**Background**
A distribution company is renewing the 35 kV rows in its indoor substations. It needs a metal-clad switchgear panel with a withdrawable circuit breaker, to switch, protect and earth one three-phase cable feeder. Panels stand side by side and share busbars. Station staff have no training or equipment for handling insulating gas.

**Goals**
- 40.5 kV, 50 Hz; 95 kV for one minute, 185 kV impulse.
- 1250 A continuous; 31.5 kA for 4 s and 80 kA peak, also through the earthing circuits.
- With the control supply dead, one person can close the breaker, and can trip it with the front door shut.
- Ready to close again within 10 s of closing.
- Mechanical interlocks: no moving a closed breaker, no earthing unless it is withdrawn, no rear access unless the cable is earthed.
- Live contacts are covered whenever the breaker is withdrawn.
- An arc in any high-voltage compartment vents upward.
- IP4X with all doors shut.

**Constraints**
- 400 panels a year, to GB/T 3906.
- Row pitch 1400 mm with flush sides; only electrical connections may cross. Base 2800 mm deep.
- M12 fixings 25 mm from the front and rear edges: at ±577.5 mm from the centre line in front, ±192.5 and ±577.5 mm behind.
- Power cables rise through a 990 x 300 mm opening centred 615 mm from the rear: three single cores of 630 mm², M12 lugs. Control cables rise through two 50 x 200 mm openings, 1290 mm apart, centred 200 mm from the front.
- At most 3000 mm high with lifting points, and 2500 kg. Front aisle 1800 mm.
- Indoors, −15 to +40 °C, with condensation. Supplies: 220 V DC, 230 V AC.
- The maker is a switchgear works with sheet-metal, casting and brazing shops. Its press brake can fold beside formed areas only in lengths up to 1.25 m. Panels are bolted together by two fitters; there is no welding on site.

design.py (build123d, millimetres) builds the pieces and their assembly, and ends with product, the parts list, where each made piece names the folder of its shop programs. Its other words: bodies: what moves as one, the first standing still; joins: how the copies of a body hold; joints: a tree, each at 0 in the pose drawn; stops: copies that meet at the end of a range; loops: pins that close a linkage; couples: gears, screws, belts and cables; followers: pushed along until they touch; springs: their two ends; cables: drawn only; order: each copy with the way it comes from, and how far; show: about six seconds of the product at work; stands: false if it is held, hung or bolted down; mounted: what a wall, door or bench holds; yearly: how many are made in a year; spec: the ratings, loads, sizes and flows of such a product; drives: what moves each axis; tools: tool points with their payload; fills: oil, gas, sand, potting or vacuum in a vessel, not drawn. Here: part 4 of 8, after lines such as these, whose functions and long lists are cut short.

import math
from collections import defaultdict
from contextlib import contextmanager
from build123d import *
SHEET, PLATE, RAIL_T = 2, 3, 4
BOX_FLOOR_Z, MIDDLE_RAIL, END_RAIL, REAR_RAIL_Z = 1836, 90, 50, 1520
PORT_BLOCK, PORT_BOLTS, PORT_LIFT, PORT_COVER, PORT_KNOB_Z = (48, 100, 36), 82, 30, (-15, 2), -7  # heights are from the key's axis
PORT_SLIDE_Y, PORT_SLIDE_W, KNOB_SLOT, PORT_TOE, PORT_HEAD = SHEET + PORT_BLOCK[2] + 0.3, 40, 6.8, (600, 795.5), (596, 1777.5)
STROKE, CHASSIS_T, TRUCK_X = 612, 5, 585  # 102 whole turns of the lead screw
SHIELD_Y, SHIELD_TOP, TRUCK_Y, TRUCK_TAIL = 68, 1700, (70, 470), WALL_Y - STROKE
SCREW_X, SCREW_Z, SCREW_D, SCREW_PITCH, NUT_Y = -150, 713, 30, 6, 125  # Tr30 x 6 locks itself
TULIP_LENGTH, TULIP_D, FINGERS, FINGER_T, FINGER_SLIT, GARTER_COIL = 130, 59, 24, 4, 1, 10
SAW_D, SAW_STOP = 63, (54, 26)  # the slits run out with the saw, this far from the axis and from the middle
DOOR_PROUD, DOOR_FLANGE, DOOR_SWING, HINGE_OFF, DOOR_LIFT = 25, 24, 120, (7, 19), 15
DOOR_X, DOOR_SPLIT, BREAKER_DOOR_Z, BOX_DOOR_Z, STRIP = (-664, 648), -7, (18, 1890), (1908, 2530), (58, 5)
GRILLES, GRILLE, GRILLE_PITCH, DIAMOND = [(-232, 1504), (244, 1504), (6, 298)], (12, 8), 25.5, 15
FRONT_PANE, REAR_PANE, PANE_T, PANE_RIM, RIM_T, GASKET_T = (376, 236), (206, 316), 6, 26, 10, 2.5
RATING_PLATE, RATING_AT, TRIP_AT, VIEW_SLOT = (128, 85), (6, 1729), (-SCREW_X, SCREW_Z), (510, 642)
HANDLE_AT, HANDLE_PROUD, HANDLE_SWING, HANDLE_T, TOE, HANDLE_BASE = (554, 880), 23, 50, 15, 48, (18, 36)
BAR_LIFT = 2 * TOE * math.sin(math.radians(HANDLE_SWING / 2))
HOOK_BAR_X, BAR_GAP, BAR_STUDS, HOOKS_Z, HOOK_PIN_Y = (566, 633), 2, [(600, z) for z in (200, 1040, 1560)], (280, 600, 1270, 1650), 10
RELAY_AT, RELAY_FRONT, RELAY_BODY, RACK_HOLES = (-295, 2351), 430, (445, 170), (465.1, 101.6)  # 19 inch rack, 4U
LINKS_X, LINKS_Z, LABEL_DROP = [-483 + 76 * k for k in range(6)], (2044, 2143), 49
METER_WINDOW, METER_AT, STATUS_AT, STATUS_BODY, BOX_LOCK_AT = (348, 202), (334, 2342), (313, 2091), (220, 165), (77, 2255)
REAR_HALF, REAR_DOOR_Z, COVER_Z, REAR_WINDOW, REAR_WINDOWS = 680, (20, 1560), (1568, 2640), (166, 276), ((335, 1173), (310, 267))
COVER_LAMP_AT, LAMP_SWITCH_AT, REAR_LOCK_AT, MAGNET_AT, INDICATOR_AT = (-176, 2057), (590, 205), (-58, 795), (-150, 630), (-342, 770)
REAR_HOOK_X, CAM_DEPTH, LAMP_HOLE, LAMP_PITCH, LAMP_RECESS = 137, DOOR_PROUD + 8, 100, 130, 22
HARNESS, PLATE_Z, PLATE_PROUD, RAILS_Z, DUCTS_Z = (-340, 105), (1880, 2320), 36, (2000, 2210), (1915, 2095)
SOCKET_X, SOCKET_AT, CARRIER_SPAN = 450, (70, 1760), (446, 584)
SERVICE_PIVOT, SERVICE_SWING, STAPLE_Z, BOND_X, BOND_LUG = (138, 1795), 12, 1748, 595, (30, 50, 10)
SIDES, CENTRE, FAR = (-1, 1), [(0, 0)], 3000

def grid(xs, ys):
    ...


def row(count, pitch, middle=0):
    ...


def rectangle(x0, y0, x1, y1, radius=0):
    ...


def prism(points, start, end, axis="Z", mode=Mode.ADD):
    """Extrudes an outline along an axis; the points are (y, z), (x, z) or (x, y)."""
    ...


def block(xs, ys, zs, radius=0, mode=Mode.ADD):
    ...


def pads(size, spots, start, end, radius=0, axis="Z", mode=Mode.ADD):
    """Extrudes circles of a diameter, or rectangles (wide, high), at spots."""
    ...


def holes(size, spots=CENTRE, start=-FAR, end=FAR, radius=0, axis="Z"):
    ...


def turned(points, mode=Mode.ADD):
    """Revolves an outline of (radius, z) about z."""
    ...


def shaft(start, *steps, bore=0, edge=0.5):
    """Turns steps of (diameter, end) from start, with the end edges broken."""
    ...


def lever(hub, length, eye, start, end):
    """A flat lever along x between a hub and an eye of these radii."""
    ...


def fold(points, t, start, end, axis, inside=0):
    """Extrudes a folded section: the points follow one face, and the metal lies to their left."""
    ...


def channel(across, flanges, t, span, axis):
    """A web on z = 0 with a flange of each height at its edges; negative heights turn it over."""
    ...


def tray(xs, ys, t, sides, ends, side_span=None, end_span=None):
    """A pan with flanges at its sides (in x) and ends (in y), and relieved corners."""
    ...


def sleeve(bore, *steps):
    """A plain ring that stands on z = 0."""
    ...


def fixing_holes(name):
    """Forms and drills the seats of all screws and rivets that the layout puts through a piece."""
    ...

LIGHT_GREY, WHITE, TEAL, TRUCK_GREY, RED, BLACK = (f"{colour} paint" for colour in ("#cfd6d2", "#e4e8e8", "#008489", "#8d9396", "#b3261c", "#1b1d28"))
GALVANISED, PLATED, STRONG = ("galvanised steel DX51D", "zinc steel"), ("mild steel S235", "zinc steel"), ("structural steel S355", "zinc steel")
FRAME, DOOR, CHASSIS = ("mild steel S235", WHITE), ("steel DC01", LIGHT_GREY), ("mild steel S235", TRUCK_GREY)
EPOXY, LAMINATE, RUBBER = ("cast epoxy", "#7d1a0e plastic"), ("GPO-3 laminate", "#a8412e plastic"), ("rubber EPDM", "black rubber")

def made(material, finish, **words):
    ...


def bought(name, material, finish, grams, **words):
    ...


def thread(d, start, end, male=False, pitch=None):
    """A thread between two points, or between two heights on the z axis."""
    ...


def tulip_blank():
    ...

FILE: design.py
@made("copper CuCr1Zr", "silver")
def make_tulip_contact():
    """Tulip 49, slit from both ends. Its lips rock in the arm's neck, so that its mouth floats by 2 each way.

    A garter spring at each end presses every finger on with 30 N, 52 A to each; off the fixed contact it draws the mouth in to 48.3."""
    blank, (off, short) = tulip_blank(), SAW_STOP
    with BuildPart() as tulip:
        add(blank)
        for end in SIDES:
            with BuildSketch(Plane.XZ, mode=Mode.PRIVATE) as kerf:
                SlotCenterPoint((off, (1 + end) * TULIP_LENGTH / 2), (off, TULIP_LENGTH / 2 + end * short), SAW_D)
            slit = extrude(kerf.sketch, FINGER_SLIT / 2, both=True, mode=Mode.PRIVATE)
            with PolarLocations(0, FINGERS):
                add(slit, mode=Mode.SUBTRACT)
    return tulip.part


@bought("garter spring clip, coil 10, wire 1.6, ring 69 fitted and 44 free, 115 N", "stainless spring steel 301", "stainless steel", 36)
def make_garter_spring():
    with BuildPart() as ring:
        Torus((TULIP_D + GARTER_COIL) / 2, GARTER_COIL / 2)
    return ring.part


# ---------------------------------------------------------------- Doors

HINGE = "two-part weld-on cabinet hinge 12 x 60 with stand-off and a stop at 120 degrees, "

def hinge_foot():
    shaft(-30, (12, 0), (6, DOOR_LIFT - 1))
    block((-3, 3), (0, HINGE_OFF[1]), (-28, 0))
    block((-3, 3), (6.5, HINGE_OFF[1]), (0, 10))
    block((-6, 6), (HINGE_OFF[1] - 1.5, HINGE_OFF[1]), (-30, 30))


def hinge_leaf():
    pads(12, CENTRE, 0, 30)
    block((0, HINGE_OFF[0]), (0, 6), (11, 30))
    block((6.1, HINGE_OFF[0]), (0, 17), (-30, 30))
    prism([Vector(x, y).rotate(Axis.Z, DOOR_SWING).to_tuple()[:2] for x, y, _ in rectangle(-5.5, 0, -3, 11)], 1, 10)
    holes(6.1, CENTRE, 0, DOOR_LIFT)


@bought(HINGE + "left pin half", *PLATED, 58)
def make_hinge_foot_left():
    with BuildPart() as foot:
        hinge_foot()
    return foot.part


@bought(HINGE + "right pin half", *PLATED, 58)
def make_hinge_foot_right():
    with BuildPart() as foot:
        hinge_foot()
        mirror(about=Plane.YZ, mode=Mode.REPLACE)
    return foot.part


@bought(HINGE + "left socket half", *PLATED, 31)
def make_hinge_leaf_left():
    with BuildPart() as leaf:
        hinge_leaf()
    return leaf.part


@bought(HINGE + "right socket half", *PLATED, 31)
def make_hinge_leaf_right():
    with BuildPart() as leaf:
        hinge_leaf()
        mirror(about=Plane.YZ, mode=Mode.REPLACE)
    return leaf.part


def door_pan(xs, zs, t=SHEET, lapped=(0, 0)):
    """A lapped edge is short by the lip of the other leaf, which it holds shut."""
    tray(xs, zs, t, [lap * (SHEET + 0.2) - DOOR_FLANGE for lap in lapped], (-DOOR_FLANGE, -DOOR_FLANGE))


@made(*DOOR)
def make_breaker_door():
    with BuildPart() as door:
        door_pan(DOOR_X, BREAKER_DOOR_Z, PLATE)
        holes(50.4, [(SCREW_X, SCREW_Z), TRIP_AT])
        holes((70, 16), [VIEW_SLOT], radius=8)
        holes((HANDLE_T + 2, 50), [HANDLE_AT], radius=2)
        fixing_holes("Breaker door")
        with BuildSketch() as grilles:
            for inner in (0, 1):
                with Locations(*GRILLES), GridLocations(GRILLE_PITCH, GRILLE_PITCH, GRILLE[0] - inner, GRILLE[1] - inner):
                    Rectangle(DIAMOND, DIAMOND, rotation=45)
        extrude(grilles.sketch, -PLATE, mode=Mode.SUBTRACT)
    return door.part


@made(*DOOR)
def make_door_stiffener():
    with BuildPart() as stiffener:
        channel((-30, 30), (-18, -18), SHEET, (-640, 530), "X")
    return stiffener.part


@made("mild steel S235", LIGHT_GREY)
def make_bonding_lug():
    with BuildPart() as lug:
        pads(BOND_LUG[:2], CENTRE, 0, BOND_LUG[2])
        fixing_holes("Bonding lug")
    return lug.part


@made(*DOOR)
def make_door_lip():
    with BuildPart() as lip:
        block((0, 16), (-280, 280), (0, SHEET))
    return lip.part


def edge_strip(span):
    half, thick = STRIP[0] / 2, STRIP[1]
    prism([(-half, 0), (half, 0), (half, thick, 3), (-half, thick, 3)], *span, "Y")


@made("aluminium 6063-T6", TEAL)
def make_long_edge_strip():
    with BuildPart() as strip:
        edge_strip(BREAKER_DOOR_Z)
    return strip.part


@made("aluminium 6063-T6", TEAL)
def make_short_edge_strip():
    with BuildPart() as strip:
        edge_strip(BOX_DOOR_Z)
    return strip.part


def grown(size, by):
    return size[0] + 2 * by, size[1] + 2 * by


def pane_rim(name, pane, t, opening=None):
    pads(grown(pane, PANE_RIM), CENTRE, 0, t, 6)
    if opening:
        holes(grown(pane, opening))
    fixing_holes(name)


def pane_packing(pane):
    """A channel round the edge of the glass; the frame squeezes each lip by 0.5."""
    pads(grown(pane, GASKET_T), CENTRE, 0, RIM_T)
    holes(pane, CENTRE, GASKET_T, RIM_T - GASKET_T)
    holes(grown(pane, -10))


@bought("toughened glass 376 x 236 x 6", "glass", "clear", 1330)
def make_front_pane():
    with BuildPart() as pane:
        pads(FRONT_PANE, CENTRE, 0, PANE_T)
    return pane.part


@made("mild steel S235", LIGHT_GREY)
def make_front_pane_rim():
    with BuildPart() as rim:
        pane_rim("Front pane rim", FRONT_PANE, RIM_T, GASKET_T + 1)
    return rim.part


@bought("EPDM glazing channel for 6 glass, wall 2.5, 1230 long", *RUBBER, 115)
def make_front_pane_packing():
    with BuildPart() as packing:
        pane_packing(FRONT_PANE)
    return packing.part


@made(*GALVANISED)
def make_front_pane_frame():
    with BuildPart() as frame:
        pane_rim("Front pane frame", FRONT_PANE, SHEET, -12)
    return frame.part


@bought("toughened glass 206 x 316 x 6", "glass", "clear", 975)
def make_rear_pane():
    with BuildPart() as pane:
        pads(REAR_PANE, CENTRE, 0, PANE_T)
    return pane.part


@made("mild steel S235", LIGHT_GREY)
def make_rear_pane_rim():
    with BuildPart() as rim:
        pane_rim("Rear pane rim", REAR_PANE, RIM_T, GASKET_T + 1)
    return rim.part


@bought("EPDM glazing channel for 6 glass, wall 2.5, 1050 long", *RUBBER, 98)
def make_rear_pane_packing():
    with BuildPart() as packing:
        pane_packing(REAR_PANE)
    return packing.part


@made(*GALVANISED)
def make_rear_pane_frame():
    with BuildPart() as frame:
        pane_rim("Rear pane frame", REAR_PANE, SHEET, -12)
    return frame.part


def lamp_plate(name, lamps):
    """Its feet hold the pane, and its back the lamps."""
    (wide, high), side = grown(REAR_PANE, PANE_RIM), REAR_WINDOW[0] / 2 + 3
    fold([(-wide / 2, 0), (-side, 0), (-side, LAMP_RECESS), (side, LAMP_RECESS), (side, 0), (wide / 2, 0)], SHEET, -high / 2, high / 2, "Y")
    holes(LAMP_HOLE, grid([0], lamps))
    fixing_holes(name)


@made("steel DC01", "black paint")
def make_single_lamp_plate():
    with BuildPart() as plate:
        lamp_plate("Single lamp plate", [0])
    return plate.part


@made("steel DC01", "black paint")
def make_twin_lamp_plate():
    with BuildPart() as plate:
        lamp_plate("Twin lamp plate", row(2, LAMP_PITCH))
    return plate.part


@bought("snap-in LED cubicle lamp 230 V 5 W", "PC V0", "#b9c6cc plastic", 210)
def make_cubicle_lamp():
    neck = LAMP_HOLE / 2 - 0.2
    with BuildPart() as lamp:
        turned([(0, 8), (44, 8), (46, 12), (60, 12, 5), (60, 0), (neck, 0), (neck, -SHEET), (neck + 0.8, -SHEET), (45, -20), (45, -55, 20), (0, -55)])
    return lamp.part


@made("stainless steel 304", "stainless steel")
def make_rating_plate():
    with BuildPart() as plate:
        pads(RATING_PLATE, CENTRE, 0, 1, 3)
        fixing_holes("Rating plate")
    return plate.part


@made("acrylic", "white plastic")
def make_port_ring():
    return sleeve(50, (86, 3))


@made("acetal (POM)", "black plastic")
def make_trip_bezel():
    with BuildPart() as bezel:
        shaft(0, (86, 4), bore=50, edge=0)
        fixing_holes("Trip bezel")
    return bezel.part


@made("aluminium 6061-T6", BLACK)
def make_handle_base():
    low, high = HANDLE_BASE
    with BuildPart() as base:
        prism([(-35, 0), (196, 0), (196, low), (45, low, 8), (22, high, 8), (-35, high, 10)], -16, 16, "X")
        block(row(2, HANDLE_T + 0.4), (-40, 60), (low, high), mode=Mode.SUBTRACT)
        holes((HANDLE_T + 0.4, 56), radius=3.5)
        holes(8, [(0, HANDLE_PROUD)], axis="X")
        holes(16, [(0, 181)])
        fixing_holes("Handle base")
    return base.part


@bought("key cylinder 16 x 15", "zinc", "black paint", 18)
def make_key_cylinder():
    with BuildPart() as cylinder:
        shaft(0, (16.03, 15))
        holes((2, 8), CENTRE, 5, 15)
    return cylinder.part


@made("aluminium 6061-T6", BLACK)
def make_door_handle():
    """The toe lies along x; the grip lies on the base, and is pulled down to lift the hook bar."""
    with BuildPart() as handle:
        lever(12, TOE, 7, 0, HANDLE_T)
        prism([(*Vector(x, y).rotate(Axis.Z, HANDLE_SWING / 2).to_tuple()[:2], r) for x, y, r in ((5, 0, 0), (5, 120, 20), (-4, 162, 3), (-14, 160, 3), (-10, 120, 40), (-10, 0, 0))], 0, HANDLE_T)
        holes(8.1)
        holes(6, [(TOE, 0)])
    return handle.part


@made(*GALVANISED)
def make_hook_bar():
    """It lies on the inside of the door; its hooks drop behind the pins of the frame."""
    post, toe = PLATE + BAR_GAP - DOOR_PROUD, HANDLE_PROUD + PLATE + BAR_GAP - TOE + 2
    pin = post - HOOK_PIN_Y
    hooks = [point for z in HOOKS_Z for point in ((z + 8.5, post), (z + 8.5, pin - 8.1, 4), (z - 1, pin - 8.1), (z - 6, pin - 11), (z - 6, pin - 22, 3), (z + 30, pin - 22, 8), (z + 30, post))]
    with BuildPart() as bar:
        channel(HOOK_BAR_X, (pin, pin - 23), PLATE, (130, 1690), "Y")
        prism([(0, post), *hooks, (FAR, post), (FAR, -60), (0, -60)], HOOK_BAR_X[1] - 10, FAR, "X", Mode.SUBTRACT)
        holes((6.2, 13), [(HANDLE_AT[1] - BAR_LIFT / 2, toe)], 0, HOOK_BAR_X[0] + 10, 3.1, "X")
        holes((12.3, 12.3 + BAR_LIFT), [(x, z - BAR_LIFT / 2) for x, z in BAR_STUDS], radius=6.15)
    return bar.part


@made("mild steel S235", LIGHT_GREY, threads=[thread(8, 5, 14, male=True)])
def make_bar_stud():
    """Its collar keeps the hook bar off the door."""
    with BuildPart() as stud:
        shaft(-BAR_GAP, (35, 0), (12, PLATE + 0.3), (6.2, 5), (8, 14))
    return stud.part


@made(*FRAME)
def make_hook_pin():
    with BuildPart() as pin:
        shaft(0, (16, 68), edge=1)
    return pin.part


@made(*DOOR)
def make_door_staple():
    with BuildPart() as staple:
        channel((0, 30), (44, 0), PLATE, (-15, 15), "X")
        holes((12, 22), [(0, 24)], radius=2, axis="Y")
    return staple.part


@made(*DOOR)
def make_relay_door():
    with BuildPart() as door:
        door_pan((DOOR_X[0], DOOR_SPLIT - 1), BOX_DOOR_Z)
        holes(grown(RELAY_BODY, 0.5), [RELAY_AT])
        holes(10.2, grid([x + step for x in LINKS_X for step in (-10, 10)], LINKS_Z))
        holes((20, 4), grid(LINKS_X, LINKS_Z))
        fixing_holes("Relay door")
    return door.part


@made(*DOOR)
def make_meter_door():
    with BuildPart() as door:
        door_pan((DOOR_SPLIT + 1, DOOR_X[1]), BOX_DOOR_Z, lapped=(1, 0))
        holes(METER_WINDOW, [METER_AT], radius=10)
        holes(grown(STATUS_BODY, 0.2), [STATUS_AT])
        holes(22.5, [BOX_LOCK_AT])
        fixing_holes("Meter door")
    return door.part


@made(*DOOR)
def make_rear_plain_door():
    with BuildPart() as door:
        door_pan((1, REAR_HALF), REAR_DOOR_Z)
        holes(REAR_WINDOW, REAR_WINDOWS, radius=4)
        holes(22.5, [LAMP_SWITCH_AT])  # 22 mm hole
    return door.part


@made(*DOOR)
def make_rear_lock_door():
    with BuildPart() as door:
        door_pan((-REAR_HALF, -1), REAR_DOOR_Z, lapped=(0, 1))
        for (x, z), size in zip(REAR_WINDOWS, (REAR_WINDOW, REAR_WINDOW[::-1])):
            holes(size, [(-x, z)], radius=4)
        block((-17, 0), REAR_DOOR_Z, (-DOOR_FLANGE, SHEET + 0.2 - DOOR_FLANGE), mode=Mode.SUBTRACT)
        holes(22.5, [REAR_LOCK_AT])
        holes((70.4, 110.4), [MAGNET_AT])
        holes((110.4, 70.4), [INDICATOR_AT])
        fixing_holes("Rear lock door")
    return door.part


@made(*FRAME)
def make_cover_spacer():
    with BuildPart() as spacer:
        shaft(0, (16, DOOR_PROUD - SHEET))
        fixing_holes("Cover spacer")
    return spacer.part


@made(*DOOR)
def make_rear_cover():
    with BuildPart() as cover:
        tray((-REAR_HALF, REAR_HALF), COVER_Z, SHEET, (-DOOR_PROUD,) * 2, (-DOOR_PROUD,) * 2)
        holes(LAMP_HOLE, [COVER_LAMP_AT])
        fixing_holes("Rear cover")
    return cover.part


BOX_LOCK, REAR_LOCK = "swing-handle cabinet lock 36 x 146", "lever-handle cabinet lock 35 x 125"


def lock_case(name, wide, high):
    pads((wide, high), [(0, 28 - high / 2)], 0, 10, 6)
    pads(22.2, CENTRE, -22, 0)
    holes(12.1)
    fixing_holes(name)


def lock_spindle(name, proud):
    shaft(-CAM_DEPTH, (12, 10), (24, proud))
    pads((8, 8), CENTRE, -CAM_DEPTH - 4, -CAM_DEPTH)
    fixing_holes(name)


@bought(BOX_LOCK, "zinc", "black paint", 260)
def make_box_lock_case():
    with BuildPart() as case:
        pads(18, [(0, -103)], 10, 14)
        lock_case("Box lock case", 36, 146)
    return case.part


@bought(BOX_LOCK, "zinc", "black paint", 150)
def make_box_lock_handle():
    with BuildPart() as handle:
        block((-11, 11), (-88, 0), (10.5, 19), 4)
        lock_spindle("Box lock handle", 20)
    return handle.part


@bought(REAR_LOCK, "zinc", "chrome", 190)
def make_rear_lock_case():
    with BuildPart() as case:
        pads(18, [(0, -75)], 10, 14)
        lock_case("Rear lock case", 35, 125)
    return case.part


@bought(REAR_LOCK, "zinc", "chrome", 170)
def make_rear_lock_handle():
    with BuildPart() as handle:
        block((-100, 0), (-9, 9), (30, 39), 4)
        lock_spindle("Rear lock handle", 40)
    return handle.part


@bought("lock cam 60, square 8", "mild steel", "zinc steel", 34)
def make_lock_cam():
    with BuildPart() as cam:
        lever(11, 52, 8, 0, 4)
        holes((8.1, 8.1))
    return cam.part


MAGNETIC_LOCK = "electromagnetic door lock 220 V DC 5 W"


@bought(MAGNETIC_LOCK, "zinc", "stainless steel", 480)
def make_magnetic_lock():
    with BuildPart() as lock:
        pads((70, 110), CENTRE, -SHEET, 14)
        pads((80, 160), CENTRE, -SHEET - PLATE, -SHEET, 4)
        pads((80, 70), CENTRE, -50, -SHEET, 4)
        pads(24, [(0, -25)], 14, 30)
        pads(10, grid((-18, 18), [30]), 14, 18)
        holes(10.1, [(0, -CAM_DEPTH - 5)], -30, 40, axis="X")
        fixing_holes("Magnetic lock")
    return lock.part


@bought(MAGNETIC_LOCK, "steel", "steel", 85)
def make_magnetic_bolt():
    with BuildPart() as bolt:
        pads(10, [(0, -CAM_DEPTH - 5)], -10, 134, axis="X")
    return bolt.part


# ---------------------------------------------------------------- Instruments, secondary wiring and interlocks

RELAY, STATUS_UNIT = "feeder protection relay 19 inch 4U, 220 V DC 25 W", "switchgear status and control unit 220 V DC 15 W, with humidity control"


@bought(RELAY, "aluminium", "#dcdde0 paint", 6200)
def make_relay_case():
    with BuildPart() as case:
        pads((483, 177), CENTRE, 0, 4, 2)
        pads(RELAY_BODY, CENTRE, -200, 0)
        pads(5, grid(row(9, 11, 68), [48]) + grid((142, 177), row(3, 13, 38)), 4, 5.5)
        holes((1, 177), grid(row(2, RELAY_FRONT + 1), [0]), 3, 4)  # seams of the rack ears
        fixing_holes("Relay case")
    return case.part


@bought(RELAY, "glass", "#1f2a5c plastic", 60)
def make_relay_display():
    with BuildPart() as display:
        pads((126, 92), [(-105, -2)], 4, 7, 4)
        holes((104, 70), [(-105, -2)], 6, 7)
    return display.part


@bought(RELAY, "PC", "#30323c plastic", 25)
def make_relay_keypad():
    with BuildPart() as keypad:
        prism([(19, -45, 4), (178, -45, 24), (178, 4, 24), (19, 4, 4)], 4, 5)
        pads((13, 8), grid(row(5, 21, 74), row(3, 14, -20)), 5, 6.5, 2)
        pads(30, [(153, -20)], 5, 6.5)
    return keypad.part


@bought(RELAY, "aluminium", "#2b2d38 paint", 95)
def make_relay_rail():
    heads = grid(row(4, 138), [8])  # cross-recessed screws
    with BuildPart() as rail:
        prism([(-14, 4), (14, 4), (14, 8, 2), (-14, 8, 2)], *row(2, RELAY_FRONT), "X")
        pads(6, heads, 8, 9)
        for recess in ((3.5, 0.8), (0.8, 3.5)):
            holes(recess, heads, 7.5, 9)
    return rail.part


def snap_body(size, deep):
    """The case of a panel instrument, with spring clips that catch behind the door."""
    pads(size, CENTRE, -deep, 0)
    pads((size[0] + 1.6, 20), CENTRE, -SHEET - 6, -SHEET)


@bought("trip-circuit isolating link 250 V 10 A", "PC V0", "#b39a3e plastic", 28)
def make_trip_link():
    posts = grid((-10, 10), [0])
    with BuildPart() as link:
        pads((32, 20), CENTRE, 0, 6, 6)
        pads((16, 48), CENTRE, 6, 12, 8)
        pads(17, grid([0], (-14, 14)), 12, 26)
        pads(10, posts, -22, 0)
        pads(11.2, posts, -SHEET - 2, -SHEET)
    return link.part


@bought("self-adhesive label holder 55 x 16", "acrylic", "#e6e6f4 plastic", 3)
def make_label_holder():
    with BuildPart() as holder:
        pads((55, 16), CENTRE, 0, 3, 1)
        holes((50, 11), CENTRE, 2, 3)
    return holder.part


@bought(STATUS_UNIT, "ABS V0", "black plastic", 1400)
def make_status_case():
    knobs = grid((-86, 86), (-61, -2))
    with BuildPart() as case:
        pads((237, 184), CENTRE, 0, 6, 5)
        snap_body(STATUS_BODY, 90)
        pads((38, 42), knobs[::2] + [(-86, 58)], 6, 8, 3)
        pads(28, knobs, 6, 14)
        pads((8, 30), knobs, 14, 26, 3)
        pads(6, grid(row(3, 13, 86), (50, 68)), 6, 8)
    return case.part


@bought(STATUS_UNIT, "PC", "#cdd0cc plastic", 40)
def make_status_screen():
    with BuildPart() as screen:
        pads((108, 170), CENTRE, 6, 7, 3)
    return screen.part


@bought("live-line indicator 220 V DC 3 W with lock contact", "ABS V0", "black plastic", 240)
def make_live_indicator():
    with BuildPart() as indicator:
        pads((122, 82), CENTRE, 0, 6, 3)
        snap_body((110, 70), 60)
        pads(16, grid(row(3, 32), [0]), 6, 9)
    return indicator.part


@bought("push-in rotary lamp switch 22, 230 V 6 A", "PA6 V0", "black plastic", 25)
def make_lamp_switch():
    with BuildPart() as switch:
        shaft(-36, (22.1, -SHEET - 3), (23.5, -SHEET), (22.1, 0), (30, 8))
        pads((7, 26), CENTRE, 8, 20, 3)
    return switch.part


@made(*GALVANISED)
def make_instrument_plate():
    low, high = PLATE_Z
    with BuildPart() as plate:
        fold([(low - 30, 0), (low, 0), (low, PLATE_PROUD - SHEET), (high, PLATE_PROUD - SHEET), (high, 0), (high + 30, 0)], SHEET, -560, 560, "X")
        fixing_holes("Instrument plate")
    return plate.part


@made(*GALVANISED)
def make_loom_bracket():
    with BuildPart() as bracket:
        channel((-24, 20), (34, 0), RAIL_T, (-70, 70), "Y")
        holes((12, 5), grid(row(4, 32), [24]), radius=2.5, axis="X")
        fixing_holes("Loom bracket")
    return bracket.part


def din_rail(name, length):
    half = [(13.5, 0), (13.5, 6.5), (17.5, 6.5), (17.5, 7.5), (12.5, 7.5), (12.5, 1)]  # DIN rail 35 x 7.5
    prism(half + [(-y, z) for y, z in half[::-1]], -length / 2, length / 2, "X")
    fixing_holes(name)


@bought("DIN rail 35 x 7.5, 450 long", "mild steel", "zinc steel", 158)
def make_short_din_rail():
    with BuildPart() as rail:
        din_rail("Short din rail", 450)
    return rail.part


@made(*PLATED)
def make_rail_strip():
    """It lies in a side wall's DIN rail and takes its screws."""
    with BuildPart() as strip:
        pads((420, 20), CENTRE, 0, 5)
        fixing_holes("Rail strip")
    return strip.part


@bought("DIN rail 35 x 7.5, 1000 long", "mild steel", "zinc steel", 350)
def make_long_din_rail():
    with BuildPart() as rail:
        din_rail("Long din rail", 1000)
    return rail.part


def rail_device(wide, *shoulders):
    """A case that clips over the lips of a DIN rail; shoulders: (half height, depth) of its steps."""
    half, z = [(10, 9.5), (10, 7.5), (17.65, 7.5), (17.65, 6.4), (16.8, 6.4), (17.65, 4)], 4
    for y, top in shoulders:
        half, z = half + [(y, z), (y, top)], top
    prism(half + [(-y, z) for y, z in half[::-1]], -wide / 2, wide / 2, "X")


@bought("strip of forty rail terminals 4 mm2 32 A between spring end clips", "PA6-GF30 V0", "light grey plastic", 370)
def make_terminal_block():
    with BuildPart() as strip:
        rail_device(260, (22, 34), (13, 47))
        holes((0.8, 60), grid(row(9, 31), [0]), 36, 47)
    return strip.part


@bought("auxiliary relay 220 V DC 6 A, rail socket", "PA6-GF30 V0", "dark grey plastic", 90)
def make_auxiliary_relay():
    with BuildPart() as relay:
        rail_device(30, (38, 32), (14, 70))
    return relay.part


@bought("circuit breaker 2-pole C6 250 V DC", "PA6-GF30 V0", "light grey plastic", 135)
def make_miniature_breaker():
    with BuildPart() as breaker:
        rail_device(35.6, (45, 51.5), (22.5, 75))
        block((-15, 15), (2, 10), (75, 84))
    return breaker.part


@bought("slotted wiring duct 40 x 60 with lid, self-adhesive, 1000 long", "PVC", "grey plastic", 370)
def make_wiring_duct():
    with BuildPart() as duct:
        pads((1000, 40), CENTRE, 0, 60)
        holes((1000, 36), CENTRE, 2, 58)
        holes((8, 40), grid(row(24, 40), [34]), axis="Y")
    return duct.part


@bought("control bus terminal, ten poles for 6 mm rods, 500 V 63 A", "PA6-GF30 V0", "dark grey plastic", 420)
def make_bus_terminal():
    with BuildPart() as terminal:
        pads((40, 440), CENTRE, 0, 6, 4)
        pads((34, 390), CENTRE, 6, 50)
        holes(6.2, grid(row(10, 38), [36]), axis="X")
        fixing_holes("Bus terminal")
    return terminal.part


CONNECTOR = "64-pole control connector 250 V 10 A"


@bought(CONNECTOR, "aluminium", "grey paint", 320)
def make_control_socket():
    with BuildPart() as socket:
        pads((94, 43), CENTRE, 0, 45, 5)
        holes((80.2, 30.2), CENTRE, 25, 45)
        fixing_holes("Control socket")
    return socket.part


@bought(CONNECTOR, "aluminium", "grey paint", 480)
def make_control_plug():
    with BuildPart() as plug:
        pads((80, 30), CENTRE, 25, 45)
        pads((94, 43), CENTRE, 45, 122, 5)
    return plug.part


@made(*PLATED)
def make_socket_carrier():
    with BuildPart() as carrier:
        channel(CARRIER_SPAN, (-100, 0), RAIL_T, (18, 114), "Y")
        channel((CARRIER_SPAN[0] + 12, CARRIER_SPAN[1]), (0, -56), RAIL_T, (120, 156), "Y")
        block((CARRIER_SPAN[0] + 12, CARRIER_SPAN[1] - 12), (114, 120), (-RAIL_T, 0))
        fixing_holes("Socket carrier")
    return carrier.part


@made(*GALVANISED)
def make_service_lock():
    """Off the test position the truck lifts the skid; the arm drops behind the plug, its hook into the door's staple, and its tab over the port slide."""
    sole, horn = SHIELD_TOP - SERVICE_PIVOT[1], BOX_FLOOR_Z - SHEET - RAIL_T - SERVICE_PIVOT[1]
    skid = [(*Vector(x, y).rotate(Axis.Z, -SERVICE_SWING).to_tuple()[:2], r) for x, y, r in ((110, sole, 30), (STROKE, sole, 4), (STROKE, sole + 22, 4), (120, sole + 22, 20))]
    with BuildPart() as lock:
        prism([(-148, 8, 4), (-148, -28, 3), (-138, -28, 3), (-138, -8, 2), (-20, -8, 10), (0, -20, 10), *skid, (12, 18, 15), (-40, 18, 4), (-44, horn, 2), (-60, horn, 2), (-70, 8, 4)], 0, PLATE)
        channel((0, PORT_HEAD[1] + PORT_LIFT + PLATE + 0.5 - SERVICE_PIVOT[1]), (0, 32), PLATE, row(2, 30, round(PORT_SLIDE_Y) - SERVICE_PIVOT[0]), "X")
        holes(10.2)
    return lock.part


# ---------------------------------------------------------------- Layout: places, bodies, joins and the order of assembly
PLACES, FIXINGS, BODIES = defaultdict(list), defaultdict(dict), {"frame": []}
JOINS, JOINTS, STOPS, LOOPS, COUPLES, FOLLOWERS, SPRINGS, ORDER = ([] for _ in range(8))
open_bodies, open_groups = ["frame"], [ORDER]


def piece_of(copy):
    return copy.rpartition("-")[0]


def place_of(copy):
    return PLACES[piece_of(copy)][int(copy.rpartition("-")[2]) - 1]


def copies(name, piece):
    return [place * piece for place in PLACES[name]]


@contextmanager
def body(name):
    """What is put meanwhile moves as one."""
    open_bodies.append(name)
    yield name
    open_bodies.pop()


def way_in(way):
    """The words of a step for one move, a path of moves, or a word such as "wound"."""
    if isinstance(way, dict):
        return way
    if isinstance(way, Vector):
        return {"from": way.normalized(), "travel": way.length}
    return {"in_place": way} if isinstance(way, str) else {"path": way} if way else {}


@contextmanager
def group(name, way=None):
    """What is put meanwhile is built aside, and then comes in as one."""
    open_groups.append([])
    yield
    steps = open_groups.pop()
    open_groups[-1] += [{"group": name, "steps": steps}, {"put": ["@" + name], **way_in(way)}]


def put(name, places, way=None, on=None, same_step=False, **joins):
    """Puts one copy, or a list of them, from a way. on: their body; joins: weld=copy, press=[copies] and the like."""
    new = []
    for place in places if isinstance(places, list) else [places]:
        PLACES[name].append(place)
        new.append(f"{name}-{len(PLACES[name])}")
    BODIES.setdefault(on or open_bodies[-1], []).extend(new)
    JOINS.extend([copy, other, kind] for kind, others in joins.items() for other in ([others] if isinstance(others, str) else others) for copy in new)
    if same_step:
        open_groups[-1][-1]["put"] += new
    else:
        open_groups[-1].append({"put": list(new), **way_in(way)})
    return new if isinstance(places, list) else new[0]
